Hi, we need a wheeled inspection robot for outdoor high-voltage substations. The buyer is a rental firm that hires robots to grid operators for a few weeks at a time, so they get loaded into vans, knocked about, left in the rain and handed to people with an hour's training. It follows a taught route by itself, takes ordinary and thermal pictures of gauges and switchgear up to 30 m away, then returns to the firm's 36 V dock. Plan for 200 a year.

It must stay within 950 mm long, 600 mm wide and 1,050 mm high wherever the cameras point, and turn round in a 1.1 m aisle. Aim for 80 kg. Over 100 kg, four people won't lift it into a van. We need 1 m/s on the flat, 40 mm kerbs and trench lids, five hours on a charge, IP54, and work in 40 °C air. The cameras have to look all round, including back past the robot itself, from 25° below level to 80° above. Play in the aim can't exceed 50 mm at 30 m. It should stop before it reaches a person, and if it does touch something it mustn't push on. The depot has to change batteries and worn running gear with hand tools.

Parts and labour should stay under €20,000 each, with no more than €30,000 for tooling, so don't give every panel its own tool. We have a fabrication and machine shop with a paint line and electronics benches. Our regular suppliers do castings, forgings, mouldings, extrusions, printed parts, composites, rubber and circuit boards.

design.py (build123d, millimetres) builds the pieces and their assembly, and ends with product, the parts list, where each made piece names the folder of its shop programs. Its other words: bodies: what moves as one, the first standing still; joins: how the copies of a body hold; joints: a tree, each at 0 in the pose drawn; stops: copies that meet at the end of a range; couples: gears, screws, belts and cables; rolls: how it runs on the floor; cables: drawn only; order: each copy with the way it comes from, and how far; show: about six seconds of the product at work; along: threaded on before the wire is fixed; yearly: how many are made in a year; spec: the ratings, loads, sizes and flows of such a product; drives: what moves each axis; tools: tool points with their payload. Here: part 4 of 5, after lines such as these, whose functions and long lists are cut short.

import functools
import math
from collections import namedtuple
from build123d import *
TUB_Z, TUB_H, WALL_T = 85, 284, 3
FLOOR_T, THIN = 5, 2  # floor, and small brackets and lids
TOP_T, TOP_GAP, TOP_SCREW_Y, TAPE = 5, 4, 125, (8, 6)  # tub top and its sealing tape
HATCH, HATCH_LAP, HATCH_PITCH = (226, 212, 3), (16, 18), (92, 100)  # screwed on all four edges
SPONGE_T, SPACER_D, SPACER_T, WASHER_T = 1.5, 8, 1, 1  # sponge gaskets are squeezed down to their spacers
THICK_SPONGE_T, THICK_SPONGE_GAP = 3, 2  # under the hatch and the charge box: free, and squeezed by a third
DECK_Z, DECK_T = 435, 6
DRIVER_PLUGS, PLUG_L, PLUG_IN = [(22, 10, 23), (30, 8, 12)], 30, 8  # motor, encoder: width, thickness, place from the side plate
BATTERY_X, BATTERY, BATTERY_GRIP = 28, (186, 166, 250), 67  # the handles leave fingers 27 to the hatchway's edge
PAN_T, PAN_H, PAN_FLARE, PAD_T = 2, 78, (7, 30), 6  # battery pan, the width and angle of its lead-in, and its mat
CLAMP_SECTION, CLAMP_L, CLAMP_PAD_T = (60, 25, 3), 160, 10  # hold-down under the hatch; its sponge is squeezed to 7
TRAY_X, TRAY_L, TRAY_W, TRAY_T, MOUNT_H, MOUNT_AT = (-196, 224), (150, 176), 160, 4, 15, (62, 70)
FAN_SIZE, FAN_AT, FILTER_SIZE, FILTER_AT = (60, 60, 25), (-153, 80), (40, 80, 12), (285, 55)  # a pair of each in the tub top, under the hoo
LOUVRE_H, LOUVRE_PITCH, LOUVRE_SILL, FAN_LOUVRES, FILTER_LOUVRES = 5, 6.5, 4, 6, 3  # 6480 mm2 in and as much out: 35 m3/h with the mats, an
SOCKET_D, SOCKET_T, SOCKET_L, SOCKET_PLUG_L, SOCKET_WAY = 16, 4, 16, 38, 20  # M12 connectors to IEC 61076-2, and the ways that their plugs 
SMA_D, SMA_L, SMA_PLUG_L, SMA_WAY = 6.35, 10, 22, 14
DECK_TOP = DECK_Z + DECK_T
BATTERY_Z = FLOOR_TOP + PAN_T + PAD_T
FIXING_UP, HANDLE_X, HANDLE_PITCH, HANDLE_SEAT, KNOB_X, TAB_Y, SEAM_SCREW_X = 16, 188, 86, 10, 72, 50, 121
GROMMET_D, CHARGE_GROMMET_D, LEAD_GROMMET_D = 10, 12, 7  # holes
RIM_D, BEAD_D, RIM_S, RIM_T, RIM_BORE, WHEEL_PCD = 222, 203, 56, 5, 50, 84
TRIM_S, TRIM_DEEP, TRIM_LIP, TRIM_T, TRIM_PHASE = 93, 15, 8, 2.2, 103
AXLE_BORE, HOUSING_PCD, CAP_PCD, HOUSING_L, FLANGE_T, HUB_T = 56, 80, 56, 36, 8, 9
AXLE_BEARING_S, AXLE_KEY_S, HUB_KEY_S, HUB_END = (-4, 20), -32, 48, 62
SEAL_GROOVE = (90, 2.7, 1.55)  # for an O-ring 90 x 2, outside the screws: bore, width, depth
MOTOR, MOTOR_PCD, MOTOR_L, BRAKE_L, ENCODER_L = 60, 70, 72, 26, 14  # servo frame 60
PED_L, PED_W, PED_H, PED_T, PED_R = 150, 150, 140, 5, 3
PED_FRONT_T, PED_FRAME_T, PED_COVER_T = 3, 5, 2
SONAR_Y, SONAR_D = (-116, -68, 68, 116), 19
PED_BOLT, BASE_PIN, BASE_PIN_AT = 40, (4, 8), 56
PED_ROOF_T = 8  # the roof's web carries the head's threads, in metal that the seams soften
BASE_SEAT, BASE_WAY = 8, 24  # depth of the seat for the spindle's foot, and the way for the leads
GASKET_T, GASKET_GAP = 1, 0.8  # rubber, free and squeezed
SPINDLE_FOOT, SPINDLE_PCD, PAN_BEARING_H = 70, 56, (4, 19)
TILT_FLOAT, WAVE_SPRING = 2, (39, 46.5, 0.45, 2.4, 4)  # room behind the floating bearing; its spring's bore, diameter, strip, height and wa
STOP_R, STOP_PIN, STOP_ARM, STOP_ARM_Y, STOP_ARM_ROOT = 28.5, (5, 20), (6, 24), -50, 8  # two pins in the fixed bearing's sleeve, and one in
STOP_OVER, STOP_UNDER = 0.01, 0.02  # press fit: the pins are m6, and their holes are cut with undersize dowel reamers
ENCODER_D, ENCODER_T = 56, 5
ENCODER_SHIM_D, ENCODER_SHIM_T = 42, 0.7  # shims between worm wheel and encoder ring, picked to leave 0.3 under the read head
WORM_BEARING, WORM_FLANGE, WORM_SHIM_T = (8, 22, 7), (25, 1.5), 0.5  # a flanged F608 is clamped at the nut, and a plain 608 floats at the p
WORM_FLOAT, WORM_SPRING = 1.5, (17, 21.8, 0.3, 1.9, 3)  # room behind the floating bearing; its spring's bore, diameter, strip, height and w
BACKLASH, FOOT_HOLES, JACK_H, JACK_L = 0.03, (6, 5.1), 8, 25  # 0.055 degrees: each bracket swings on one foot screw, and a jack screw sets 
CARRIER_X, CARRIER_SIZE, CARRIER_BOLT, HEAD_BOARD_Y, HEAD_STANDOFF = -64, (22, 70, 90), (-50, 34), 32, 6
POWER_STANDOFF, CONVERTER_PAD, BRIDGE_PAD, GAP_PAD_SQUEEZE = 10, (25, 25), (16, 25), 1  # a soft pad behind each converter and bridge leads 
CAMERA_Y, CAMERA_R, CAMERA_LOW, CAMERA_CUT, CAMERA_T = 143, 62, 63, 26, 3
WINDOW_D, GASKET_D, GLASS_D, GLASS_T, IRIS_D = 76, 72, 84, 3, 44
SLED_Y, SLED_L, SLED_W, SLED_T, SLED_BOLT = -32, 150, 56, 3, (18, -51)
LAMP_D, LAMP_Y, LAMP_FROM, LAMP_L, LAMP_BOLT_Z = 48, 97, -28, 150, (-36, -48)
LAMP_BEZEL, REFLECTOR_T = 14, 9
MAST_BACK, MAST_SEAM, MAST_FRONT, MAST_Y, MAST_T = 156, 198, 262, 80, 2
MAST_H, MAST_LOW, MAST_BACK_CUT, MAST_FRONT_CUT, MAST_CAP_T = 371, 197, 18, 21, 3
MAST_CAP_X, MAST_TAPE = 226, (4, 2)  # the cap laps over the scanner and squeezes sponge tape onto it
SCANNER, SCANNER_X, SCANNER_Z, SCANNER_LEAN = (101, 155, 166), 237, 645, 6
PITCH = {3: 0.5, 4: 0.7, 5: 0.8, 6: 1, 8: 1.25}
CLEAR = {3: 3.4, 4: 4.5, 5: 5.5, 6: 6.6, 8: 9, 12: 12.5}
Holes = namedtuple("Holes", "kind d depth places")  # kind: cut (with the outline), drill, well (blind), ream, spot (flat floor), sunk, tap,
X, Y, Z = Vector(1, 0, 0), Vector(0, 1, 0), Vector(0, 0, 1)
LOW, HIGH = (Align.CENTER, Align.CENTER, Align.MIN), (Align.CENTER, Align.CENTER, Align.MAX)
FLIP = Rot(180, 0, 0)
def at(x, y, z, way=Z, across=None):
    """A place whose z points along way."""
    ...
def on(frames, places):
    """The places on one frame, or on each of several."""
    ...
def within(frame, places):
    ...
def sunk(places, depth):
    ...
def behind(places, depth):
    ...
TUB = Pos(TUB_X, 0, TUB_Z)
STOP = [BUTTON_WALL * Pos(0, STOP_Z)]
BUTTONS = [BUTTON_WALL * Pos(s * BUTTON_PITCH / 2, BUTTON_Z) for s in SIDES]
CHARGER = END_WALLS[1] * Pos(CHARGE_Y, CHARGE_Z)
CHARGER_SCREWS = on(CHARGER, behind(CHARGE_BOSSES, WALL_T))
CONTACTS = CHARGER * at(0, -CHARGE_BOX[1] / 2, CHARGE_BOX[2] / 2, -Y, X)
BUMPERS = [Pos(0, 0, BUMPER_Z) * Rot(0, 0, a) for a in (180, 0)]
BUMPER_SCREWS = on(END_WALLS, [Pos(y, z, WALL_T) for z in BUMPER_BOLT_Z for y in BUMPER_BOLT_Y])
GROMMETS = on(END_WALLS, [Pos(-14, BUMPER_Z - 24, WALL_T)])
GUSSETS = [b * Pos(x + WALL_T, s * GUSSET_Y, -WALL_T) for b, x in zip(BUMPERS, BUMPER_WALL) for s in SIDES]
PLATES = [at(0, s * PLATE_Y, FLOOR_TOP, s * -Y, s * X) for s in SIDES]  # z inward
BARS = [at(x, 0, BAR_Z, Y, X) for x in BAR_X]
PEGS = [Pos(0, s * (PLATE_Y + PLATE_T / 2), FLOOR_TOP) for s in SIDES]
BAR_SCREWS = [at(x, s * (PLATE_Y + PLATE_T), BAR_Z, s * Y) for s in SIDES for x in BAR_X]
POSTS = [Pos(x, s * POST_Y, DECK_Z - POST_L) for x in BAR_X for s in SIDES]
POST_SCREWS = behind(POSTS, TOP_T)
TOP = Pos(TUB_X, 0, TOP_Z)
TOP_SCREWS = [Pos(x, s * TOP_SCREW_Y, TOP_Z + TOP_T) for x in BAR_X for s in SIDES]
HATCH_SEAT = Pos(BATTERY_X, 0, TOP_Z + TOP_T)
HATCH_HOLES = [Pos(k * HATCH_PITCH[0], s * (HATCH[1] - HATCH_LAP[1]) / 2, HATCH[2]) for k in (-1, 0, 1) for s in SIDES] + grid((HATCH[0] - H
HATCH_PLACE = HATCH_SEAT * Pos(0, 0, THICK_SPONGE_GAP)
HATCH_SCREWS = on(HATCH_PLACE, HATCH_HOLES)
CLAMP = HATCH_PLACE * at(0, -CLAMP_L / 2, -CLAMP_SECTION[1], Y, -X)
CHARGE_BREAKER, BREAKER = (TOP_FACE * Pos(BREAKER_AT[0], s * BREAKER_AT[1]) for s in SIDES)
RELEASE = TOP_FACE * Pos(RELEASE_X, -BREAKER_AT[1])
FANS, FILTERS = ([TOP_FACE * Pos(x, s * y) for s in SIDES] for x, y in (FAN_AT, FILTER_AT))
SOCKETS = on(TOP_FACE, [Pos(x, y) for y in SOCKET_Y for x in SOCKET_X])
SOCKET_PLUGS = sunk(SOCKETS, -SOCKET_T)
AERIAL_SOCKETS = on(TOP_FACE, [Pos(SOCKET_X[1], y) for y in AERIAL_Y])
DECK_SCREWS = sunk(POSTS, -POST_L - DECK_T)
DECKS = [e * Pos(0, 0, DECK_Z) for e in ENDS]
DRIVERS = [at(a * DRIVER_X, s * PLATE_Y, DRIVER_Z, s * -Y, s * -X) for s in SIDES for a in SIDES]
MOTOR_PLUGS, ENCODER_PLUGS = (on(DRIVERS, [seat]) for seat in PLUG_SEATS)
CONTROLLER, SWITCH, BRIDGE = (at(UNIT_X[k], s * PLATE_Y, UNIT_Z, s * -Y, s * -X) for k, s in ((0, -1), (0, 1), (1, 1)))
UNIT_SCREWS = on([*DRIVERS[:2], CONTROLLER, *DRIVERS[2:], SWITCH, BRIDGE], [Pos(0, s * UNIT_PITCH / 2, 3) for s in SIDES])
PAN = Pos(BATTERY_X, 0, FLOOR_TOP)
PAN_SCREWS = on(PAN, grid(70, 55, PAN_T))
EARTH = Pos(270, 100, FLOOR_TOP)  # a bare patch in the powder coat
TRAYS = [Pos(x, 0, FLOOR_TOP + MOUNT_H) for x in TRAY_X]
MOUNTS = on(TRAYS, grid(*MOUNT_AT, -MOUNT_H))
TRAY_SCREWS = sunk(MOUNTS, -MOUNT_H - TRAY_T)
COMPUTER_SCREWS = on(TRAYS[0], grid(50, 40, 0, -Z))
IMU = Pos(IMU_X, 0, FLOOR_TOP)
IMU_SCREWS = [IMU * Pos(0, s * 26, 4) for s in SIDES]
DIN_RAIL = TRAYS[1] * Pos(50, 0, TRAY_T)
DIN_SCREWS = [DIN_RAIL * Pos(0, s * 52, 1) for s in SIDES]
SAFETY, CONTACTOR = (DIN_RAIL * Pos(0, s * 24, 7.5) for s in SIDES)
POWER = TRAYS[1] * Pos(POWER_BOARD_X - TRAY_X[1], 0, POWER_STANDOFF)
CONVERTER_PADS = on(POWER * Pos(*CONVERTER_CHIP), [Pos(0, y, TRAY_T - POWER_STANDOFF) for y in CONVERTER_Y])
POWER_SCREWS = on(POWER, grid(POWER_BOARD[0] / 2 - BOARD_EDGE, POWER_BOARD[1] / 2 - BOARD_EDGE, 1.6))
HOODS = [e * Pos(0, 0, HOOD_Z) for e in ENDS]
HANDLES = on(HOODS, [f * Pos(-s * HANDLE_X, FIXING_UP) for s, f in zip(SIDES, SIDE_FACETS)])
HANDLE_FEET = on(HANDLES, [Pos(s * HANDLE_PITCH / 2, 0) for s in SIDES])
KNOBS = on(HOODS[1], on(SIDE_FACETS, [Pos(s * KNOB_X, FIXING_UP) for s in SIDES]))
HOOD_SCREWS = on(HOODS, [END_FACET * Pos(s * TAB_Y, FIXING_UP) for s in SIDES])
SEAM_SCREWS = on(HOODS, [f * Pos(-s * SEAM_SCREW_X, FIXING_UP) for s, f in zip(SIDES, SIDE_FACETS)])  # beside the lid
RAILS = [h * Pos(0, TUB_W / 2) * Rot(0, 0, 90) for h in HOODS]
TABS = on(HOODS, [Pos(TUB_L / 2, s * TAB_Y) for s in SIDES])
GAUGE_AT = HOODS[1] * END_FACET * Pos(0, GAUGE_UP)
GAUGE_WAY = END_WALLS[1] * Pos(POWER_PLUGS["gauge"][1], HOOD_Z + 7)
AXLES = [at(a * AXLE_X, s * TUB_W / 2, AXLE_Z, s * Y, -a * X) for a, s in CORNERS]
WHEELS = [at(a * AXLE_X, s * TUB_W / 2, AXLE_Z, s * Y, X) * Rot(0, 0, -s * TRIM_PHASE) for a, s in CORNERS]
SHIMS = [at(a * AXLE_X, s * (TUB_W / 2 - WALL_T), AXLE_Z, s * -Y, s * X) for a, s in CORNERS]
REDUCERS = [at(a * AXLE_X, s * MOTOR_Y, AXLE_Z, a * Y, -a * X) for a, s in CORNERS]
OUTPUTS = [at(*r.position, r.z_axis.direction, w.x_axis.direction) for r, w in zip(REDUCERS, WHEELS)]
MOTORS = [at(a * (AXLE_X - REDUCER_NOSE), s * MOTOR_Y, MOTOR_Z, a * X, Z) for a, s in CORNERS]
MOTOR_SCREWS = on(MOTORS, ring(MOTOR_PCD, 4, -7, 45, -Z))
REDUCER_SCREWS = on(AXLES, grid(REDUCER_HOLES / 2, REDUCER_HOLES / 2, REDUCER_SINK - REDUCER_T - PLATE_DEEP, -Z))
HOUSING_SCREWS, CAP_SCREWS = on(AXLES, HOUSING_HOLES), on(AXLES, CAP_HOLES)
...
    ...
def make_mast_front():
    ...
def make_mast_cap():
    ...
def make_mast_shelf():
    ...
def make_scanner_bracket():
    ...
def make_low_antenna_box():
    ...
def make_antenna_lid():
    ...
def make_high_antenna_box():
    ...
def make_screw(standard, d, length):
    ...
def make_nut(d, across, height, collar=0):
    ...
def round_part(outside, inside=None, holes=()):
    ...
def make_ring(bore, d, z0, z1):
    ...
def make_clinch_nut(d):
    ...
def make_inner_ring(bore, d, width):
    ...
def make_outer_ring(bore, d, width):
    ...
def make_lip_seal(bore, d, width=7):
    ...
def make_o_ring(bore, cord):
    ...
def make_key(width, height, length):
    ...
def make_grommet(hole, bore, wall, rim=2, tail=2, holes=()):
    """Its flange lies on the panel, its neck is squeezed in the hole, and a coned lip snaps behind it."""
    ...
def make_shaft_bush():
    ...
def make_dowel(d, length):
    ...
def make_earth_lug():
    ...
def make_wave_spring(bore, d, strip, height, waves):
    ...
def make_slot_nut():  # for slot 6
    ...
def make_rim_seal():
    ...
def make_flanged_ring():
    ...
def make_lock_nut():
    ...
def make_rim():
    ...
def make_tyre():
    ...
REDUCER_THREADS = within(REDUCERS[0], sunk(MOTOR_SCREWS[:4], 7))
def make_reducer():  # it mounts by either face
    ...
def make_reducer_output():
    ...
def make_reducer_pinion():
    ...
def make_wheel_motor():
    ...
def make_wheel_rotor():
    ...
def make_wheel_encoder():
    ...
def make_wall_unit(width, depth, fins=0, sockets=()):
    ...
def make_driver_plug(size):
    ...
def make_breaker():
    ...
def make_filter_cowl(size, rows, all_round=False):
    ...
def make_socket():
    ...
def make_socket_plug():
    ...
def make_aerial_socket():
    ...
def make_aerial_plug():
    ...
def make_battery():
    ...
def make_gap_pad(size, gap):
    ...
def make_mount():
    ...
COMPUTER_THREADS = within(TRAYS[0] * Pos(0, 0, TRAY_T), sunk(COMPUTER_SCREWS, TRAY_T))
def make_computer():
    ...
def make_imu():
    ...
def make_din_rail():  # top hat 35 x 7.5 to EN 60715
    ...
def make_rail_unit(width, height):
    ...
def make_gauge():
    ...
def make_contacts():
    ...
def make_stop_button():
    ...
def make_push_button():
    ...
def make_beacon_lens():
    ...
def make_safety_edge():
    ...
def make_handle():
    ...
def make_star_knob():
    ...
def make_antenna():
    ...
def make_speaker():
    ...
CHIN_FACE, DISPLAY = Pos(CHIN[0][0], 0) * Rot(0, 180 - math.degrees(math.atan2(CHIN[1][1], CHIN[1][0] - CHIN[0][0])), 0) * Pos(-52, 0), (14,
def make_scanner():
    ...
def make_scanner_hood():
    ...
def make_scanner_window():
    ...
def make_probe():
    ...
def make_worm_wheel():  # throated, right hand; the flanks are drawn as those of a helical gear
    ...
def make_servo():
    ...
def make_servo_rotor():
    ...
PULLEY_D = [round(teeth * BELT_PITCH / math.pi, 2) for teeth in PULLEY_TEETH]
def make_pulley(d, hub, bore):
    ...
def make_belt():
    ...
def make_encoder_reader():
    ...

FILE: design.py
def make_slip_ring():
    holes = [Holes("cut", 8.05, 4, [Pos(0, 0, SPINDLE_TOP + 2)]), Holes("cut", 11.1, 19.2, [Pos(0, 0, SPINDLE_TOP - 1.9)]), Holes("cut", CLEAR[3], 2, SLIP_RING_HOLES)]
    return round_part([(15.9, SPINDLE_TOP - SLIP_RING_L, SPINDLE_TOP), (28, SPINDLE_TOP, SPINDLE_TOP + 2)], None, holes)


def make_slip_ring_rotor():
    with BuildPart() as rotor:
        disc(11, SPINDLE_TOP - 21, SPINDLE_TOP - 2)
        disc(8, SPINDLE_TOP - 2, SPINDLE_TOP + SLIP_RING_ROTOR - 8)
        block(11, 6.1, 8, z0=SPINDLE_TOP + SLIP_RING_ROTOR - 8)
    return rotor.part


def make_cover_seal():
    outside, room, rear, further = head_outside(), cover_room(), behind_seam(SPACER_T - SPONGE_T), behind_seam(SPACER_T)
    with BuildPart() as seal:
        add(outside)
        add(rear, mode=Mode.INTERSECT)
        add([further, room], mode=Mode.SUBTRACT)
        drill([Holes("cut", SPACER_D, 40, COVER_UPPER + COVER_LOWER)])
    return seal.part


MODULE_THREADS = sunk(MODULE_HOLES, SLED_T)
LENS_BACK, ZOOM_D, MODULE_L = 9, 58, (120, 100)


def make_camera_module(lens, length):
    with BuildPart() as module:
        pad(slab(SLED_W, -2 * SLED_Y, 4), -35 - length, -35)
        disc(lens, -35, -LENS_BACK)
        drill([Holes("tap", 3, 6, MODULE_THREADS)])
    return module.part

def make_lamp():
    housing, groove, screw = camera_section(), make_ring(LAMP_D - 1.6, LAMP_D + 2, -LAMP_BEZEL - 1, -LAMP_BEZEL), round_part([(6, 0, 3)], None, [Holes("cut", 2.5, 1.5, [Pos(0, 0, 3)])])
    with BuildPart() as lamp:
        disc(LAMP_D, LAMP_FROM, LAMP_FROM + LAMP_L, (0, LAMP_Y))
        with Locations((0, LAMP_Y, LAMP_FROM)), PolarLocations(LAMP_D / 2, 18):
            Box(6, 3, 80, align=LOW, mode=Mode.SUBTRACT)
        drill([Holes("cut", LAMP_D - 6, 3 + REFLECTOR_T, [LAMP_FACE])])
        add(LAMP_FACE * groove, mode=Mode.SUBTRACT)
        add(LAMP_FACE * at(LAMP_D / 2 - 1, 0, -LAMP_BEZEL - 10, X) * screw)
        block(18, 20, 24, (0, CAMERA_R + 7), LAMP_FROM)
        block(18, 6, 28, (0, CAMERA_R), LAMP_FROM - 28)
        pad(housing, -100, 100, mode=Mode.SUBTRACT)
        drill([Holes("cut", CLEAR[4], 4, within(CAMERAS[0], LAMP_SCREWS)), Holes("cut", 10, 8, [LAMP_WAY * Pos(0, 0, 7)])])
    return lamp.part


def make_reflector():
    with BuildPart() as reflector:
        disc(LAMP_D - 6, -REFLECTOR_T, 0)
        with PolarLocations(10.5, 3, 90):
            Cone(3, 8.8, REFLECTOR_T - 1, align=HIGH, mode=Mode.SUBTRACT)
    return reflector.part


def make_vent_plug(inside):
    return round_part([(12, -inside, 0), (17, 0, 5)])


# ================================================================ fasteners: standard, thread, length, places
# Screws in metal, the worms' nuts and the KM lock nuts are set with medium thread-locker, which also seals the through threads
# The trim screws have a nylon patch instead, because thread-locker cracks ABS
SCREWS = {
    "Bumper screw": ("ISO7380", 6, 10, BUMPER_SCREWS),
    "Charge box screw": ("TAPPING", 3.5, 16, sunk(CHARGER_SCREWS, -WASHER_T)),
    "Bar screw": ("ISO10642", 6, 20, BAR_SCREWS),
    "Post screw": ("ISO10642", 6, 16, POST_SCREWS),
    "Top screw": ("ISO7380", 5, 12, sunk(TOP_SCREWS, -WASHER_T)),
    "Hatch screw": ("ISO7380", 4, 12, sunk(HATCH_SCREWS, -WASHER_T)),
    "Peg screw": ("ISO4762", 4, 5, PEGS),
    "Earth screw": ("ISO7380", 6, 6, sunk([EARTH], -1)),
    "Deck screw": ("ISO10642", 6, 20, DECK_SCREWS),
    "Unit screw": ("ISO4762", 4, 10, UNIT_SCREWS),
    "Battery pan screw": ("ISO7380", 4, 6, PAN_SCREWS),
    "Tray screw": ("ISO4762", 4, 8, TRAY_SCREWS),
    "Computer screw": ("ISO7380", 4, 8, COMPUTER_SCREWS),
    "Inertial unit screw": ("ISO4762", 4, 8, IMU_SCREWS),
    "Rail screw": ("ISO7380", 4, 6, DIN_SCREWS),
    "Power board screw": ("ISO7045", 3, 6, POWER_SCREWS),
    "Handle screw": ("ISO4762", 6, 20, sunk(HANDLE_FEET, -HANDLE_SEAT)),
    "Hood screw": ("ISO7380", 4, 8, HOOD_SCREWS + SEAM_SCREWS),
    "Motor screw": ("ISO4762", 5, 16, MOTOR_SCREWS),
    "Reducer screw": ("ISO4762", 6, 60, REDUCER_SCREWS),
    "Housing screw": ("ISO4762", 6, 20, sunk(HOUSING_SCREWS, -WASHER_T)),
    "Seal cap screw": ("ISO10642", 4, 16, CAP_SCREWS),
    "Wheel bolt": ("ISO4762", 8, 14, on(WHEELS, RIM_HOLES)),
    "Trim screw": ("ISO7045", 3, 8, on(WHEELS, sunk(TRIM_HOLES, -4))),
    "Pedestal screw": ("ISO4762", 6, 12, PED_SCREWS),
    "Pedestal cover screw": ("ISO7380", 4, 8, PED_COVER_SCREWS),
    "Base screw": ("ISO4762", 5, 16, BASE_SCREWS),
    "Spindle screw": ("ISO4762", 5, 16, SPINDLE_SCREWS),
    "Slip ring screw": ("ISO4762", 3, 6, on(SPINDLE, SLIP_RING_HOLES)),
    "Pan sleeve screw": ("ISO10642", 4, 10, on(HEAD, SLEEVE_HOLES)),
    "Retainer screw": ("ISO7380", 3, 10, on(HEAD, RETAINER_HOLES)),
    "Tilt sleeve screw": ("ISO10642", 3, 8, on(TILT_SLEEVES, TILT_SLEEVE_HOLES)),
    "Pan drive screw": ("ISO7380", 5, 20, sunk(PAN_DRIVE_SCREWS, -WASHER_T)),
    "Tilt drive screw": ("ISO7380", 5, 16, sunk(TILT_DRIVE_SCREWS, -WASHER_T)),
    "Jack screw": ("ISO4026", 4, JACK_L, JACK_SCREWS),
    "Carrier screw": ("ISO7380", 5, 12, sunk(CARRIER_SCREWS, -WASHER_T)),
    "Worm retainer screw": ("ISO7380", 3, 8, on(WORM_RETAINERS, WORM_RETAINER_HOLES)),
    "Servo screw": ("ISO4762", 3, 12, on(BRACKETS, SERVO_HOLES)),
    "Pulley screw": ("ISO4026", 3, 4, PULLEY_SCREWS),
    "Reader screw": ("ISO4762", 3, 16, READER_SCREWS),
    "Upper cover screw": ("ISO4762", 4, 40, on(HEAD, COVER_UPPER)),
    "Lower cover screw": ("ISO4762", 4, 12, on(HEAD, COVER_LOWER)),
    "Head board screw": ("ISO7045", 3, 6, HEAD_PCB_SCREWS),
    "Camera hub screw": ("ISO10642", 4, 12, HUB_SCREWS),
    "Hub clamp screw": ("ISO4762", 4, 20, on(HUB_CLAMPS, HUB_CLAMP_HOLES)),
    "Front cap screw": ("ISO10642", 4, 16, on(FRONTS, FRONT_HOLES)),
    "Rear cap screw": ("ISO4762", 4, 25, on(REARS, REAR_HOLES)),
    "Window screw": ("ISO7045", 3, 8, on(FRONTS, RING_HOLES)),
    "Sled screw": ("ISO7045", 3, 8, on(FRONTS, SLED_HOLES)),
    "Module screw": ("ISO7045", 3, 8, on(FRONTS, MODULE_HOLES)),
    "Lamp screw": ("ISO4762", 4, 8, LAMP_SCREWS),
    "Mast foot screw": ("ISO10642", 6, 20, MAST_FOOT_SCREWS),
    "Mast cap screw": ("ISO10642", 4, 10, MAST_CAP_SCREWS),
    "Mast back screw": ("ISO7380", 4, 8, MAST_BACK_SCREWS),
    "Mast front screw": ("ISO7380", 4, 8, MAST_FRONT_SCREWS),
    "Scanner bracket screw": ("ISO7380", 4, 8, SCANNER_ARM_SCREWS),
    "Scanner screw": ("ISO7380", 5, 8, on(SCAN, SCANNER_HOLES)),
    "Speaker screw": ("ISO7380", 4, 8, on(SPEAKER_AT, SPEAKER_HOLES)),
    "High box screw": ("ISO7380", 3, 10, HIGH_BOX_SCREWS),
    "Clip screw": ("ISO7380", 3, 10, [CLIP_SCREW]),
    "Low box screw": ("TAPPING", 3.5, 9.5, LOW_BOX_FEET),
    "Antenna lid screw": ("TAPPING", 2.9, 9.5, on(LOW_BOX_PLACE, LOW_LID_HOLES)),
}


def copies(piece, places):
    return [place * piece for place in places]


def screws(name):
    *size, places = SCREWS[name]
    return copies(make_screw(*size), places)


BUMPER_NUTS = behind(BUMPER_SCREWS, 2 * WALL_T)
PANEL_NUTS = behind(STOP, WALL_T) + behind([BEACON], MAST_T)
BUTTON_NUTS = behind(BUTTONS, WALL_T) + behind([RELEASE], TOP_T)
VENT_NUTS = behind(VENTS, 4) + behind([PROBE], MAST_T)
HATCH_SPACERS = on(HATCH_SEAT, sunk(HATCH_HOLES, HATCH[2]))
COVER_SPACERS = on(HEAD, HOUSING_REAR[0].places)
ANTENNA_NUTS = behind(ANTENNAS[:1], 2) + behind(ANTENNAS[1:], 3)

if __name__ == "__main__":
    assembly = Compound(children=[
        # chassis
        TUB * make_floor(),  # Floor-1
        TUB * make_near_wall(),  # Near wall-1
        TUB * make_far_wall(),  # Far wall-1
        PLATES[0] * make_near_side_plate(),  # Near side plate-1
        PLATES[1] * make_far_side_plate(),  # Far side plate-1
        *copies(make_cross_bar(), BARS),  # Cross bar
        *copies(make_wall_shim(), SHIMS),  # Wall shim
        *copies(make_slot_nut(), sunk(TOP_SCREWS, TOP_T + 2.5)),  # Slot nut
        TOP * make_tub_top(),  # Tub top-1
        TOP * make_rim_seal(),  # Rim seal-1
        *copies(make_socket(), SOCKETS[:2]),  # Signal socket
        *copies(make_socket(), SOCKETS[2:4]),  # Power socket
        *copies(make_socket(), SOCKETS[4:]),  # Data socket
        *copies(make_nut(SOCKET_D, 19, 3), behind(SOCKETS, TOP_T)),  # Socket nut
        *copies(make_socket_plug(), SOCKET_PLUGS[:2]),  # Signal plug
        *copies(make_socket_plug(), SOCKET_PLUGS[2:4]),  # Power plug
        *copies(make_socket_plug(), SOCKET_PLUGS[4:]),  # Data plug
        *copies(make_aerial_socket(), AERIAL_SOCKETS),  # Aerial socket
        *copies(make_nut(SMA_D, 8, 2), behind(AERIAL_SOCKETS, TOP_T)),  # Aerial socket nut
        *copies(make_aerial_plug(), AERIAL_SOCKETS),  # Aerial plug
        *copies(make_filter_cowl(FAN_SIZE, FAN_LOUVRES), FANS),  # Filter fan
        *copies(make_filter_cowl(FILTER_SIZE, FILTER_LOUVRES, all_round=True), FILTERS),  # Outlet filter
        HATCH_PLACE * Pos(0, 0, -THICK_SPONGE_T) * make_hatch_gasket(),  # Hatch gasket-1
        HATCH_PLACE * make_battery_hatch(),  # Battery hatch-1
        *copies(make_ring(4.1, SPACER_D, 0, THICK_SPONGE_GAP), HATCH_SPACERS),  # Hatch spacer
        *copies(make_ring(4.5, 8, 0, WASHER_T), HATCH_SCREWS),  # Hatch washer
        *copies(make_ring(5.7, 10, 0, WASHER_T), TOP_SCREWS),  # Top washer
        *copies(make_post(), POSTS),  # Post
        DECKS[0] * make_head_deck(),  # Head deck-1
        DECKS[1] * make_mast_deck(),  # Mast deck-1
        *copies(make_hood_rail(), RAILS),  # Hood rail
        *copies(make_hood_tab(), TABS),  # Hood tab
        HOODS[0] * make_head_hood(),  # Head hood-1
        HOODS[1] * make_mast_hood(),  # Mast hood-1
        HOODS[1] * make_lid(),  # Lid-1
        *copies(make_handle(), HANDLES),  # Handle
        *copies(make_star_knob(), KNOBS),  # Star knob
        *copies(make_clinch_nut(6), RAIL_NUTS),  # Rail nut
        *copies(make_clinch_nut(4), TAB_NUTS),  # Tab nut
        *copies(make_clinch_nut(4), SEAM_NUTS),  # Seam nut
        BUMPERS[0] * make_head_bumper(),  # Head bumper-1
        BUMPERS[1] * make_mast_bumper(),  # Mast bumper-1
        *copies(make_bumper_strip(), on(BUMPERS, [Pos(BUMPER_CENTRE, 0)])),  # Bumper strip
        *copies(make_safety_edge(), on(BUMPERS, [Pos(BUMPER_CENTRE, 0)])),  # Safety edge
        *copies(make_gusset(), GUSSETS),  # Gusset
        *copies(make_clinch_nut(6), BUMPER_NUTS),  # Bumper nut
        *copies(make_grommet(GROMMET_D, 4, 2 * WALL_T), GROMMETS),  # Grommet
        CHARGER * make_grommet(CHARGE_GROMMET_D, 6, WALL_T),  # Charge grommet-1
        GAUGE_WAY * make_grommet(LEAD_GROMMET_D, 3, WALL_T, 0.8),  # Gauge grommet-1
        *copies(make_grommet(LEAD_GROMMET_D, 3, THIN, 0.8), AERIAL_GROMMETS),  # Aerial grommet
        *copies(make_grommet(SOCKET_WAY, SOCKET_D, DECK_T + PED_T), PLUG_WAYS(SOCKETS[::2], DECK_TOP + PED_T)),  # Pedestal grommet
        *copies(make_grommet(SOCKET_WAY, SOCKET_D, DECK_T), PLUG_WAYS(SOCKETS[1::2], DECK_TOP)),  # Mast grommet
        PLUG_WAYS(AERIAL_SOCKETS, DECK_TOP)[1] * make_grommet(SMA_WAY, 10, DECK_T),  # Deck grommet-1
        BASE * make_grommet(BASE_WAY, SOCKET_WAY, PED_ROOF_T),  # Roof grommet-1
        LAMP_GROMMET * make_grommet(LEAD_GROMMET_D, 3, LAMP_PAD_T, 0.8),  # Lamp grommet-1
        CHARGER * make_charge_box(),  # Charge box-1
        CHARGER * Pos(0, 0, THICK_SPONGE_GAP) * make_charge_box_gasket(),  # Charge box gasket-1
        *copies(make_ring(4.1, 7.2, 0, WASHER_T), CHARGER_SCREWS),  # Charge box washer
        CONTACTS * make_contacts(),  # Charging contacts-1
        STOP[0] * make_stop_button(),  # Stop button-1
        *copies(make_push_button(), BUTTONS),  # Push button
        RELEASE * make_push_button(),  # Release button-1
        *copies(make_nut(19, 22, 3), BUTTON_NUTS),  # Push button nut
        *copies(make_nut(22, 27, 5), PANEL_NUTS),  # Panel nut
        GAUGE_AT * make_gauge(),  # Battery gauge-1
        # supply and control
        PAN * make_battery_pan(),  # Battery pan-1
        PAN * Pos(0, 0, PAN_T) * make_battery_mat(),  # Battery mat-1
        Pos(BATTERY_X, 0, BATTERY_Z) * make_battery(),  # Battery-1
        CLAMP * make_battery_clamp(),  # Battery clamp-1
        HATCH_PLACE * Pos(0, 0, -CLAMP_SECTION[1]) * make_clamp_pad(),  # Clamp pad-1
        EARTH * make_earth_lug(),  # Earth lug-1
        *copies(make_mount(), MOUNTS),  # Rubber mount
        TRAYS[0] * make_computer_tray(),  # Computer tray-1
        TRAYS[1] * make_power_tray(),  # Power tray-1
        TRAYS[0] * Pos(0, 0, TRAY_T) * make_computer(),  # Computer-1
        IMU * make_imu(),  # Inertial unit-1
        DIN_RAIL * make_din_rail(),  # Mounting rail-1
        CHARGE_BREAKER * make_breaker(),  # Charge breaker-1
        BREAKER * make_breaker(),  # Breaker-1
        CONTACTOR * make_rail_unit(45, 76),  # Contactor-1
        SAFETY * make_rail_unit(45, 100),  # Safety relay-1
        *copies(make_ring(3, 4.2, 0, POWER_STANDOFF), sunk(POWER_SCREWS, 11.6)),  # Standoff
        *copies(make_gap_pad(CONVERTER_PAD, POWER_STANDOFF - TRAY_T), CONVERTER_PADS),  # Converter thermal pad
        POWER * make_power_board(),  # Power board-1
        *copies(make_wall_unit(76, 34, 8, DRIVER_PLUGS), DRIVERS),  # Wheel driver
        *copies(make_driver_plug(DRIVER_PLUGS[0]), MOTOR_PLUGS),  # Motor plug
        *copies(make_driver_plug(DRIVER_PLUGS[1]), ENCODER_PLUGS),  # Encoder plug
        CONTROLLER * make_wall_unit(90, 30),  # Motion controller-1
        SWITCH * make_wall_unit(90, 28),  # Network switch-1
        BRIDGE * make_wall_unit(76, 26),  # Wireless bridge-1
        # wheel drives
        *copies(make_wheel_motor(), MOTORS),  # Wheel motor
        *copies(make_wheel_rotor(), MOTORS),  # Wheel rotor
        *copies(make_ring(8.1, MOTOR - 2, -MOTOR_L - BRAKE_L, -MOTOR_L), MOTORS),  # Wheel brake
        *copies(make_wheel_encoder(), MOTORS),  # Wheel encoder
        *copies(make_reducer(), REDUCERS),  # Reducer
        *copies(make_reducer_pinion(), MOTORS),  # Reducer pinion
        *copies(make_reducer_output(), OUTPUTS),  # Reducer output
        *copies(make_axle_housing(), AXLES),  # Axle housing
        *copies(make_o_ring(SEAL_GROOVE[0], 2), sunk(AXLES, -SEAL_GROOVE[2] / 2)),  # Housing O-ring
        *copies(make_ring(6.7, 11, 0, WASHER_T), HOUSING_SCREWS),  # Housing washer
        *copies(make_outer_ring(20, 47, 14), AXLE_BEARINGS),  # Axle bearing outer ring
        *copies(make_inner_ring(20, 47, 14), AXLE_BEARINGS),  # Axle bearing inner ring
        *copies(make_seal_cap(), AXLES),  # Seal cap
        *copies(make_lip_seal(32, 42), sunk(AXLES, -HOUSING_L)),  # Axle seal
        *copies(make_axle(), WHEELS),  # Axle
        *copies(make_key(5, 5, 25), on(WHEELS, [KEY_AT(*AXLE_KEYSEATS[0][2:])])),  # Reducer key
        *copies(make_key(6, 6, 20), on(WHEELS, [KEY_AT(*AXLE_KEYSEATS[1][2:])])),  # Hub key
        *copies(make_hub(), WHEELS),  # Hub
        *copies(make_ring(13, 37, 0, 3), sunk(WHEELS, -HUB_END)),  # Axle washer
        *copies(make_nut(12, 18, 10.8, 3.6), sunk(WHEELS, -HUB_END - 3)),  # Axle nut
        *copies(make_rim(), WHEELS),  # Rim
        *copies(make_tyre(), WHEELS),  # Tyre
        *copies(make_wheel_trim(), sunk(WHEELS, -TRIM_S)),  # Wheel trim
        # pedestal
        PED_FOOT * make_pedestal_foot(),  # Pedestal foot-1
        PED_ROOF * make_pedestal_roof(),  # Pedestal roof-1
        *copies(make_pedestal_wing(), WINGS),  # Pedestal wing
        PED_FACE * make_pedestal_front(),  # Pedestal front-1
        PED_REAR * make_pedestal_frame(),  # Pedestal frame-1
        PED_REAR * Pos(0, 0, PED_FRAME_T) * make_pedestal_cover(),  # Pedestal cover-1
        *copies(round_part([(17, -22, 2)]), SONARS),  # Sonar
        *copies(make_grommet(SONAR_D, 17, PED_FRONT_T, 2.5, 5), SONARS),  # Sonar ring
        # pan and tilt
        BASE * make_pan_base(),  # Pan base-1
        *copies(make_dowel(*BASE_PIN), sunk(BASE_PINS, BASE_PIN[1] / 2)),  # Base pin
        SPINDLE * make_pan_spindle(),  # Pan spindle-1
        HEAD * make_pan_sleeve(),  # Pan sleeve-1
        HEAD * Pos(0, 0, -3) * FLIP * make_lip_seal(45, 55),  # Pan seal-1
        *copies(make_outer_ring(40, 68, 15), on(HEAD, [Pos(0, 0, h) for h in PAN_BEARING_H])),  # Pan bearing outer ring
        *copies(make_inner_ring(40, 68, 15), on(HEAD, [Pos(0, 0, h) for h in PAN_BEARING_H])),  # Pan bearing inner ring
        HEAD * make_bearing_retainer(),  # Bearing retainer-1
        SPINDLE * make_slip_ring(),  # Slip ring-1
        HEAD * make_slip_ring_rotor(),  # Slip ring rotor-1
        READERS[0] * Pos(0, 0, 8) * make_slip_ring_fork(),  # Slip ring fork-1
        HEAD * make_centre_housing(),  # Centre housing-1
        HEAD * make_cover_seal(),  # Cover seal-1
        *copies(make_ring(4.1, SPACER_D, 0, SPACER_T), COVER_SPACERS),  # Spacer
        HEAD * make_rear_cover(),  # Rear cover-1
        HEAD_PCB * make_head_board(),  # Head board-1
        *copies(make_gap_pad(BRIDGE_PAD, HEAD_STANDOFF - THIN), BRIDGE_PADS),  # Bridge thermal pad
        CARRIER * make_board_carrier(),  # Board carrier-1
        *copies(make_clinch_nut(5), CARRIER_NUTS),  # Carrier nut

        *copies(make_ring(3, 4.2, 0, HEAD_STANDOFF), HEAD_STANDOFFS),  # Head standoff
        *copies(make_ring(5.7, 10, 0, WASHER_T), PAN_DRIVE_SCREWS + TILT_DRIVE_SCREWS + CARRIER_SCREWS),  # Head washer
        SHAFT * make_tilt_shaft(),  # Tilt shaft-1
        SHAFT * SHAFT_WINDOW * make_shaft_bush(),  # Shaft bush-1
        *copies(make_tilt_sleeve(), TILT_SLEEVES),  # Tilt sleeve
        *copies(make_lip_seal(25, 37), sunk(TILT_MOUTHS, -12)),  # Tilt seal
        *copies(make_outer_ring(25, 47, 12), TILT_BEARINGS),  # Tilt bearing outer ring
        *copies(make_inner_ring(25, 47, 12), TILT_BEARINGS),  # Tilt bearing inner ring
        TILT_BEARINGS[1] * Pos(0, 0, 12 + TILT_FLOAT / 2) * make_wave_spring(*WAVE_SPRING),  # Wave spring-1
        *copies(make_dowel(STOP_PIN[0] + STOP_OVER, STOP_PIN[1]), STOP_PINS),  # Stop pin
        STOP_ARM_AT * make_dowel(STOP_ARM[0] + STOP_OVER, STOP_ARM[1]),  # Stop arm-1
        *copies(make_worm_wheel(), WORM_WHEELS),  # Worm wheel
        *copies(make_key(8, 7, WHEEL_KEY_L), on(WORM_WHEELS, [KEY_AT(11, WHEEL_KEY_Z)])),  # Worm wheel key
        *copies(make_lock_nut(), sunk(ENCODER_RINGS, -ENCODER_T)),  # Lock nut
        *copies(make_ring(30, ENCODER_SHIM_D, 0, ENCODER_SHIM_T), ENCODER_SHIMS),  # Encoder shim
        *copies(make_ring(30, ENCODER_D, 0, ENCODER_T), ENCODER_RINGS),  # Encoder ring
        *copies(make_encoder_reader(), READERS),  # Encoder reader
        *copies(make_worm_bracket(), BRACKETS),  # Worm bracket
        *copies(make_worm(), WORMS),  # Worm
        *copies(make_flanged_ring(), FIXED_BEARINGS),  # Worm bearing outer ring
        *copies(make_inner_ring(*WORM_BEARING), sunk(FIXED_BEARINGS, WORM_BEARING[2])),  # Worm bearing inner ring
        *copies(make_outer_ring(*WORM_BEARING), FLOATING_BEARINGS),  # Floating bearing outer ring
        *copies(make_inner_ring(*WORM_BEARING), FLOATING_BEARINGS),  # Floating bearing inner ring
        *copies(make_wave_spring(*WORM_SPRING), sunk(WORM_RETAINERS[1::2], WORM_FLOAT / 2)),  # Worm spring
        *copies(make_worm_retainer(), WORM_RETAINERS),  # Worm retainer
        *copies(make_ring(8, 14, 0, WORM_SHIM_T), FIXED_BEARINGS),  # Worm shim
        *copies(make_nut(8, 13, 4), WORM_NUTS),  # Worm nut
        *copies(make_servo(), SERVOS),  # Servo
        *copies(make_servo_rotor(), SERVOS),  # Servo rotor
        *copies(make_pulley(PULLEY_D[0], 12, 5), SMALL_PULLEYS),  # Motor pulley
        *copies(make_pulley(PULLEY_D[1], 15, 8), BIG_PULLEYS),  # Worm pulley
        *copies(make_belt(), BELTS),  # Belt
        # cameras
        CAMERAS[0] * make_daylight_tube(),  # Daylight tube-1
        CAMERAS[1] * make_thermal_tube(),  # Thermal tube-1
        *copies(make_camera_hub(), HUBS),  # Camera hub
        *copies(make_hub_clamp(), HUB_CLAMPS),  # Hub clamp
        *copies(make_cap_gasket(), sunk(FRONTS + sunk(REARS, -GASKET_GAP), (GASKET_T + GASKET_GAP) / 2)),  # Cap gasket
        *copies(make_front_cap(), FRONTS),  # Front cap
        *copies(make_rear_cap(), REARS),  # Rear cap
        *copies(make_window_gasket(), sunk(on(FRONTS, [Pos(0, 0, GASKET_GAP + GLASS_T), Pos(0, 0, 0)]), (GASKET_T - GASKET_GAP) / 2)),  # Window gasket
        *copies(make_window_ring(), FRONTS),  # Window ring
        FRONTS[0] * Pos(0, 0, GASKET_GAP) * round_part([(GLASS_D, 0, GLASS_T)]),  # Daylight window-1
        FRONTS[1] * Pos(0, 0, GASKET_GAP) * make_iris_plate(),  # Iris plate-1
        FRONTS[1] * Pos(0, 0, GASKET_GAP) * round_part([(IRIS_D + 6, 0, 2)]),  # Germanium window-1
        *copies(make_camera_sled(), FRONTS),  # Camera sled
        FRONTS[0] * make_camera_module(ZOOM_D, MODULE_L[0]),  # Zoom camera-1
        FRONTS[0] * round_part([(ZOOM_D, -LENS_BACK, 2 - LENS_BACK)]),  # Zoom lens-1
        FRONTS[1] * make_camera_module(48, MODULE_L[1]),  # Thermal imager-1
        VENTS[0] * make_vent_plug(14),  # Microphone-1
        VENTS[1] * make_vent_plug(12),  # Breather-1
        *copies(make_nut(12, 18, 6), VENT_NUTS),  # Vent nut
        CAMERAS[0] * make_lamp(),  # Lamp-1
        CAMERAS[0] * LAMP_FACE * round_part([(LAMP_D - 6, -3, -1)]),  # Lamp glass-1
        CAMERAS[0] * LAMP_FACE * Pos(0, 0, -3) * make_reflector(),  # Lamp reflector-1
        # mast
        MAST_BARS[0] * make_near_mast_bar(),  # Near mast bar-1
        MAST_BARS[1] * make_far_mast_bar(),  # Far mast bar-1
        MAST * make_mast_back(),  # Mast back-1
        MAST * make_mast_front(),  # Mast front-1
        MAST * Pos(0, 0, MAST_H) * make_mast_cap(),  # Mast cap-1
        MAST * Pos(MAST_CAP_X - MAST_TAPE[0] / 2, 0, MAST_H) * prism(slab(MAST_TAPE[0], SCANNER[1], 0), -MAST_TAPE[1], 0),  # Mast seal-1
        MAST * Pos(0, 0, MAST_LOW) * make_mast_shelf(),  # Mast shelf-1
        SCAN * make_scanner_bracket(),  # Scanner bracket-1
        SCAN * make_scanner(),  # Scanner-1
        SCAN * make_scanner_hood(),  # Scanner hood-1
        SCAN * make_scanner_window(),  # Scanner window-1
        SCAN * CHIN_FACE * prism(slab(*DISPLAY), -1, 0),  # Scanner display-1
        PROBE * make_probe(),  # Climate probe-1
        BEACON * round_part([(22, -26, 0), (46, 0, 12)]),  # Beacon-1
        BEACON * make_beacon_lens(),  # Beacon lens-1
        SPEAKER_AT * make_speaker(),  # Speaker-1
        *copies(make_clinch_nut(4), SPEAKER_NUTS),  # Speaker nut
        *copies(make_clinch_nut(3), HIGH_BOX_NUTS),  # High box nut
        *copies(make_clinch_nut(3), CLIP_NUTS),  # Clip nut
        HIGH_BOX_PLACE * make_high_antenna_box(),  # High antenna box-1
        LOW_BOX_PLACE * make_low_antenna_box(),  # Low antenna box-1
        LOW_BOX_PLACE * make_antenna_lid(),  # Antenna lid-1
        *copies(make_antenna(), ANTENNAS),  # Antenna
        *copies(make_nut(8, 13, 4), ANTENNA_NUTS),  # Antenna nut
        # screws
        *screws("Bumper screw"),  # Bumper screw
        *screws("Charge box screw"),  # Charge box screw
        *screws("Bar screw"),  # Bar screw
        *screws("Post screw"),  # Post screw
        *screws("Top screw"),  # Top screw
        *screws("Hatch screw"),  # Hatch screw
        *screws("Peg screw"),  # Peg screw
        *screws("Earth screw"),  # Earth screw
        *screws("Deck screw"),  # Deck screw
        *screws("Unit screw"),  # Unit screw
        *screws("Battery pan screw"),  # Battery pan screw
        *screws("Tray screw"),  # Tray screw
        *screws("Computer screw"),  # Computer screw
        *screws("Inertial unit screw"),  # Inertial unit screw
        *screws("Rail screw"),  # Rail screw
        *screws("Power board screw"),  # Power board screw
        *screws("Handle screw"),  # Handle screw
        *screws("Hood screw"),  # Hood screw
        *screws("Motor screw"),  # Motor screw
        *screws("Reducer screw"),  # Reducer screw
        *screws("Housing screw"),  # Housing screw
        *screws("Seal cap screw"),  # Seal cap screw
        *screws("Wheel bolt"),  # Wheel bolt
        *screws("Trim screw"),  # Trim screw
        *screws("Pedestal screw"),  # Pedestal screw
        *screws("Pedestal cover screw"),  # Pedestal cover screw
        *screws("Base screw"),  # Base screw
        *screws("Spindle screw"),  # Spindle screw
        *screws("Slip ring screw"),  # Slip ring screw
        *screws("Pan sleeve screw"),  # Pan sleeve screw
        *screws("Retainer screw"),  # Retainer screw
        *screws("Tilt sleeve screw"),  # Tilt sleeve screw
        *screws("Pan drive screw"),  # Pan drive screw
        *screws("Tilt drive screw"),  # Tilt drive screw
        *screws("Jack screw"),  # Jack screw
        *screws("Carrier screw"),  # Carrier screw
        *screws("Worm retainer screw"),  # Worm retainer screw
        *screws("Servo screw"),  # Servo screw
        *screws("Pulley screw"),  # Pulley screw
        *screws("Reader screw"),  # Reader screw
        *screws("Upper cover screw"),  # Upper cover screw
        *screws("Lower cover screw"),  # Lower cover screw
        *screws("Head board screw"),  # Head board screw
        *screws("Camera hub screw"),  # Camera hub screw
        *screws("Hub clamp screw"),  # Hub clamp screw
        *screws("Front cap screw"),  # Front cap screw
        *screws("Rear cap screw"),  # Rear cap screw
        *screws("Window screw"),  # Window screw
        *screws("Sled screw"),  # Sled screw
        *screws("Module screw"),  # Module screw
        *screws("Lamp screw"),  # Lamp screw
        *screws("Mast foot screw"),  # Mast foot screw
        *screws("Mast cap screw"),  # Mast cap screw
        *screws("Mast back screw"),  # Mast back screw
        *screws("Mast front screw"),  # Mast front screw
        *screws("Scanner bracket screw"),  # Scanner bracket screw
        *screws("Scanner screw"),  # Scanner screw
        *screws("Speaker screw"),  # Speaker screw
        *screws("High box screw"),  # High box screw
        *screws("Clip screw"),  # Clip screw
        *screws("Low box screw"),  # Low box screw
        *screws("Antenna lid screw"),  # Antenna lid screw
    ])


# ================================================================ the product
def names(piece, count, k=0):
    """The k-th set of count copies."""
    return [f"{piece}-{k * count + i + 1}" for i in range(count)]


def each(k, *pieces):
    """The k-th copy of each piece, or the k-th set of (piece, count)."""
    return [name for piece in pieces for name in (names(piece, 1, k) if isinstance(piece, str) else names(*piece, k))]


def xyz(vector):
    return [round(v, 4) for v in vector]


def way(place, sign=1):
    return xyz(place.z_axis.direction * sign)


def put(what, towards=None, travel=40):
    step = {"put": [what] if isinstance(what, str) else what}
    return step if towards is None else {**step, "from": way(towards) if isinstance(towards, Location) else xyz(towards), "travel": travel}


def fit(piece, places, chosen=None, travel=30):
    """Steps that bring copies in along their own axes, those that are parallel in one step."""
    steps = {}
    for i in chosen or range(len(places)):
        steps.setdefault(tuple(round(v, 3) + 0 for v in way(places[i])), []).append(i)
    return [put([f"{piece}-{i + 1}" for i in group], places[group[0]], travel) for group in steps.values()]


def drive(screw, count=None, k=0):
    *_, length, places = SCREWS[screw]
    return fit(screw, places, count and range(k * count, (k + 1) * count), length + 4)


def bench(name, steps, towards, travel):
    """Built aside, then fitted as one."""
    return [{"group": name, "steps": steps}, put(f"@{name}", towards, travel)]


def made(material, finish, *pieces):
    return {name: {"folder": name.lower().replace(" ", "_"), "material": material, "finish": finish} for name in pieces}


def unit(name, **parts):
    """A bought unit: each of its parts with finish, grams and threads."""
    return {part.replace("_", " "): {"bought": name, "finish": finish, **({"grams": grams} if grams else {}), **({"threads": threads} if threads else {})}
            for part, (finish, grams, *threads) in parts.items()}


def tapped(d, depth, places, pitch=None):
    return [{"male": False, "d": d, "pitch": pitch or PITCH[d], "from": xyz(p.position), "to": xyz((p * Pos(0, 0, -depth)).position)} for p in places]


def stud(d, pitch, length):
    return {"male": True, "d": d, "pitch": pitch, "from": [0, 0, 0], "to": [0, 0, -length]}


SHEET, BAR, SECTION, CAST = "aluminium 5052-H32", "aluminium 6061-T6", "aluminium 6063-T6", "aluminium A356"
BLACK, BLUE, IVORY, GREY, BARE = "#1d1d21 paint", "#5585bd paint", "#dcd8c8 paint", "#cfd1cd paint", "aluminium"
DARK, STEEL, RUBBER = "black plastic", "steel", "black rubber"
PIECES = {
    **made(SHEET, BLACK, "Floor", "Near wall", "Far wall", "Hood rail", "Hood tab", "Head bumper", "Mast bumper", "Gusset", "Tub top", "Battery hatch"),
    **made(SHEET, BLACK, "Mast back", "Mast front", "Mast cap", "Mast shelf", "Scanner bracket", "Antenna lid"),
    **made(SHEET, BLUE, "Head hood", "Mast hood", "Lid"),
    **made(SHEET, GREY, "Pedestal front", "Pedestal frame", "Pedestal cover"),
    **made(SHEET, BARE, "Battery pan", "Computer tray", "Power tray", "Slip ring fork", "Window ring", "Camera sled", "Bearing retainer", "Board carrier", "Wall shim", "Worm retainer"),
    **made(BAR, BARE, "Near side plate", "Far side plate", "Head deck", "Mast deck", "Near mast bar", "Far mast bar", "Axle housing", "Seal cap"),
    **made(BAR, "black anodised aluminium", "Camera hub"),
    **made(BAR, BLACK, "Pan sleeve", "Iris plate"),
    **made(BAR, IVORY, "Tilt sleeve"),
    **made(SECTION, BARE, "Cross bar", "Post", "Worm bracket"),
    **made(SECTION, BLACK, "Battery clamp", "Bumper strip"),
    **made(SECTION, GREY, "Pedestal foot", "Pedestal roof", "Pedestal wing"),
    **made(SECTION, IVORY, "Daylight tube", "Thermal tube"),
    **made(CAST, IVORY, "Pan base", "Centre housing", "Rear cover", "Front cap", "Rear cap"),
    **made("alloy steel 42CrMo4", "blackened steel", "Axle"),
    **made("steel C45", "zinc steel", "Hub", "Hub clamp"),
    **made("stainless steel 303", "stainless steel", "Pan spindle", "Tilt shaft"),
    **made("case-hardening steel 16MnCr5", STEEL, "Worm"),
    **made("ABS", "#c4c4c2 paint", "Wheel trim"),
    **made("PA12", "#1d1d21 plastic", "Charge box", "Low antenna box", "High antenna box"),
    **made("rubber EPDM", RUBBER, "Battery mat", "Window gasket"),
    **made("foam", RUBBER, "Clamp pad", "Hatch gasket", "Charge box gasket"),  # closed-cell EPDM sponge
    **made("silicone", "#b9b6aa plastic", "Cap gasket"),
    **made("FR4", "green", "Power board", "Head board"),
    **{name: {"bought": f"TAPPING {d}x{length}" if standard == "TAPPING" else f"{standard} M{d}x{length}", "finish": "stainless steel"} for name, (standard, d, length, _) in SCREWS.items()},
    **{name: {"bought": size} for name, size in {
        "Rail nut": "CLINCH M6", "Bumper nut": "CLINCH M6", "Tab nut": "CLINCH M4", "Seam nut": "CLINCH M4", "Speaker nut": "CLINCH M4", "High box nut": "CLINCH M3", "Clip nut": "CLINCH M3", "Carrier nut": "CLINCH M5",
        "Standoff": "STANDOFF M3x10", "Head standoff": "STANDOFF M3x6", "Base pin": "ISO2338 4x8", "Worm nut": "ISO4035 M8x1",
        "Vent nut": "ISO4035 M12x1.5", "Axle nut": "ISO7040 M12", "Antenna nut": "ISO4035 M8", "Housing O-ring": "ORING 90x2",
        "Axle bearing outer ring": "BEARING 6204", "Axle bearing inner ring": "BEARING 6204", "Tilt bearing outer ring": "BEARING 6005", "Tilt bearing inner ring": "BEARING 6005",
        "Floating bearing outer ring": "BEARING 608", "Floating bearing inner ring": "BEARING 608"}.items()},
    **unit("sealed angular contact ball bearing 7008 AC, 40 x 68 x 15, one of a pair matched back to back with light preload", Pan_bearing_outer_ring=(STEEL, 120), Pan_bearing_inner_ring=(STEEL, 70)),
    **unit("throated worm wheel, CuSn12, 50 teeth, module 1.25, for centres of 40, hub 48, bore 30 with keyway, 20 N m", Worm_wheel=("bronze", 295)),  # runs in a tacky synthetic worm-gear grease, NLGI 2
    **unit("wave spring for a bearing of 47, 39 x 46.5, four waves, 3.9 high when free, 130 N at 2 high", Wave_spring=(STEEL, 2)),
    **unit("wave spring for a bearing of 22, 17 x 21.8, 2.8 high when free, 60 N at 1.5 high", Worm_spring=(STEEL, 0.4)),
    **unit("dowel pin ISO 8734 A, 5 m6 x 20, hardened to 58 HRC", Stop_pin=(STEEL, 3)),
    **unit("dowel pin ISO 8734 A, 6 m6 x 24, hardened to 58 HRC", Stop_arm=(STEEL, 5.3)),
    **unit("shim ring DIN 988, 8 x 14 x 0.5", Worm_shim=(STEEL, 0.4)),
    **unit("pack of shim rings DIN 988, 30 x 42 x 0.7", Encoder_shim=(STEEL, 3.7)),
    **unit("flanged ball bearing F608-ZZ, 8 x 22 x 7", Worm_bearing_outer_ring=(STEEL, 9), Worm_bearing_inner_ring=(STEEL, 4)),
    **unit("shaft lock nut KM6, M30 x 1.5", Lock_nut=(STEEL, 43, *tapped(30, 7, [Pos(0, 0, 7)], 1.5))),
    **unit("large washer ISO 7093, 13 x 37 x 3", Axle_washer=("zinc steel", 22)),
    **unit("parallel key DIN 6885 A 5 x 5 x 25", Reducer_key=(STEEL, 5)),
    **unit("parallel key DIN 6885 A 6 x 6 x 20", Hub_key=(STEEL, 5)),
    **unit("parallel key DIN 6885 A 8 x 7 x 18", Worm_wheel_key=(STEEL, 7)),
    **unit("shaft seal NBR 32 x 42 x 7", Axle_seal=(RUBBER, 7)),
    **unit("shaft seal NBR 45 x 55 x 7", Pan_seal=(RUBBER, 10)),
    **unit("shaft seal NBR 25 x 37 x 7", Tilt_seal=(RUBBER, 7)),
    **unit("EPDM sponge sealing tape, 1.5 mm, self-adhesive", Cover_seal=("#8e8b80 plastic", 2)),
    **unit("EPDM sponge sealing tape, 8 x 6, self-adhesive", Rim_seal=(RUBBER, 14)),
    **unit("EPDM sponge sealing tape, 4 x 2, self-adhesive, 155 long", Mast_seal=(RUBBER, 0.3)),
    **unit("shim ring DIN 988, 4 x 8 x 1", Spacer=("stainless steel", 0.3)),
    **unit("spacer ring 4.1 x 8 x 2", Hatch_spacer=("stainless steel", 0.6)),
    **unit("bonded sealing washer M3.5, 4.1 x 7.2 x 1", Charge_box_washer=("stainless steel", 0.2)),
    **unit("bonded sealing washer M4, 4.5 x 8 x 1", Hatch_washer=("stainless steel", 0.2)),
    **unit("bonded sealing washer M5, 5.7 x 10 x 1", Top_washer=("stainless steel", 0.3)),
    **unit("bonded sealing washer M5, 5.7 x 10 x 1", Head_washer=("stainless steel", 0.3)),
    **unit("bonded sealing washer M6, 6.7 x 11 x 1", Housing_washer=("stainless steel", 0.4)),
    **unit("thermal gap pad, very soft silicone, 5 W/mK, insulating, self-adhesive, 25 x 25 x 7", Converter_thermal_pad=("#8f9bb0 plastic", 9)),
    **unit("thermal gap pad, very soft silicone, 5 W/mK, insulating, self-adhesive, 16 x 25 x 5", Bridge_thermal_pad=("#8f9bb0 plastic", 6)),
    **unit("crimp ring terminal M6, 6 mm2", Earth_lug=("brass", 3)),
    **unit("slot nut M5 for slot 6", Slot_nut=("zinc steel", 5, *tapped(5, 6.8, [Pos(0, 0, 1.5)]))),
    **unit("pneumatic wheel 300 x 74, tyre and tube on an 8 inch aluminium rim", Tyre=(RUBBER, 1300), Rim=(BLACK, 900, *tapped(3, RIM_T, TRIM_HOLES))),
    **unit("servo motor 36 V 200 W, 0.64 N m at 3000 rpm, frame 60, with a spring brake of 0.25 N m, 24 V 7 W, and 2500-line encoder",
           Wheel_motor=(BLACK, 700), Wheel_rotor=(STEEL, 260), Wheel_brake=("dark grey paint", 330), Wheel_encoder=(DARK, 60)),
    **unit("right-angle hypoid gearbox 40:1, size 60, hollow shaft 17, keyed input 14",
           Reducer=(BARE, 850, *tapped(5, 11, REDUCER_THREADS)), Reducer_pinion=(STEEL, 70), Reducer_output=(STEEL, 380)),
    **unit("servo driver 20 to 60 V, 8 A, 20 A peak, CAN, with two-channel safe torque off and safe brake control, and a 24 V input for its logic and its brake output", Wheel_driver=("dark grey paint", 280)),
    **unit("keyed motor plug, 4 poles, 20 A", Motor_plug=("#3d7a46 plastic", 9)),
    **unit("keyed encoder and brake plug, 12 poles", Encoder_plug=(DARK, 7)),
    **unit("motion controller 12 V 4 W, CAN, with inputs for four ultrasonic sensors", Motion_controller=(BARE, 260)),
    **unit("Ethernet switch, 8 ports, 12 V 4 W", Network_switch=("#2f4f7f paint", 260)),
    **unit("wireless bridge 5.8 GHz, two antenna ports, 12 V 8 W", Wireless_bridge=(GREY, 240)),
    **unit("fanless industrial computer 12 V 18 W", Computer=("dark grey paint", 1100, *tapped(4, 7, COMPUTER_THREADS))),
    **unit("inertial measuring unit 12 V 0.5 W", Inertial_unit=("#c8641e paint", 70)),
    **unit("lithium iron phosphate battery pack 36 V 50 Ah with protection board, balancing, thermistor, charge counter, CAN port and a reverse-blocked charging input", Battery=("#2a3b55 plastic", 15000)),
    **unit("snap-in rocker circuit breaker, sealed to IP67, 80 V DC 40 A", Breaker=(DARK, 70)),
    **unit("snap-in rocker circuit breaker, sealed to IP67, 80 V DC 25 A", Charge_breaker=(DARK, 70)),
    **unit("DC contactor 48 V, three poles of 40 A, with mirror contact, coil 24 V 3 W", Contactor=("dark grey plastic", 330)),
    **unit("programmable two-channel safety relay 24 V 3 W, with feedback, muting and enabling inputs, instant contacts and contacts delayed by 0.5 s", Safety_relay=("#e0b400 plastic", 280)),
    **unit("snap-in filter fan 60 x 60 with rain cowl, IP54, 24 V 4 W, 30 m3/h in free air, 90 Pa at stall", Filter_fan=(DARK, 130)),
    **unit("snap-in outlet filter 40 x 80 with rain cowl, IP54", Outlet_filter=(DARK, 40)),
    **{name: part for use, coding in (("Signal", "A-coded, 12 poles"), ("Power", "T-coded, 4 poles, 12 A"), ("Data", "X-coded, 8 poles")) for name, part in {
        **unit(f"M12 panel socket, IP67, {coding}", **{f"{use}_socket": ("nickel", 16, stud(SOCKET_D, 1.5, SOCKET_L), *tapped(12, 9, [Pos(0, 0, SOCKET_T)], 1))}),
        **unit(f"M12 cable plug, IP67, {coding}", **{f"{use}_plug": (DARK, 15, stud(12, 1, 8))})}.items()},
    **unit("panel nut M16 x 1.5", Socket_nut=("nickel", 3, *tapped(SOCKET_D, 3, [Pos(0, 0, 3)], 1.5))),
    **unit("SMA bulkhead socket, IP67", Aerial_socket=("brass", 4, stud(SMA_D, 0.7, SMA_L), {**stud(SMA_D, 0.7, 0), "from": [0, 0, 7], "to": [0, 0, 2]})),
    **unit("panel nut 1/4-36", Aerial_socket_nut=("brass", 0.5, *tapped(SMA_D, 2, [Pos(0, 0, 2)], 0.7))),
    **unit("SMA cable plug, IP67", Aerial_plug=("brass", 4, *tapped(SMA_D, 6, [at(0, 0, 2, -Z)], 0.7))),
    **unit("top-hat rail EN 60715, 35 x 7.5, 128 long", Mounting_rail=("zinc steel", 42)),
    **unit("anti-vibration mount 15 x 15, M4 male and female", Rubber_mount=("dark grey plastic", 8, stud(4, 0.7, FLOOR_T), *tapped(4, 7, [Pos(0, 0, MOUNT_H)]))),
    **unit("charging contact block, 2 poles, 60 V 20 A", Charging_contacts=("brass", 45)),
    **unit("battery gauge 36 V, potted to IP67, push-in, 54 x 20", Battery_gauge=("#39485a plastic", 15)),  # its back stands in the open air under the hood
    **unit("emergency stop button 22 mm, twist release, two NC contacts", Stop_button=("#d8303a plastic", 45, stud(22, 1, 14))),
    **unit("latching stainless push button 19 mm, IP65, 48 V 2 A", Push_button=("stainless steel", 25, stud(19, 1, 14))),
    **unit("momentary stainless push button 19 mm, spring return, two NO contacts, IP65, 48 V 2 A", Release_button=("stainless steel", 25, stud(19, 1, 14))),
    **unit("panel nut M19 x 1", Push_button_nut=(STEEL, 3, *tapped(19, 3, [Pos(0, 0, 3)], 1))),
    **unit("panel nut M22 x 1", Panel_nut=(DARK, 2, *tapped(22, 5, [Pos(0, 0, 5)], 1))),
    **unit("dome indicator lamp 50 mm, green LED, 24 V 1 W", Beacon=(DARK, 30, stud(22, 1, 14)), Beacon_lens=("#52d67c plastic", 15)),
    **unit("rubber safety edge 26 x 20, self-adhesive, 490 long, with end caps, NC contact", Safety_edge=("#2b2b2e plastic", 220)),
    **unit("push-in cable grommet 10 x 4", Grommet=(RUBBER, 1)),
    **unit("open grommet 20 x 16, for a panel of 11", Pedestal_grommet=(RUBBER, 2.5)),
    **unit("open grommet 20 x 16, for a panel of 6", Mast_grommet=(RUBBER, 1.7)),
    **unit("open grommet 14 x 10, for a panel of 6", Deck_grommet=(RUBBER, 1.1)),
    **unit("open grommet 24 x 20, for a panel of 8", Roof_grommet=(RUBBER, 2.5)),
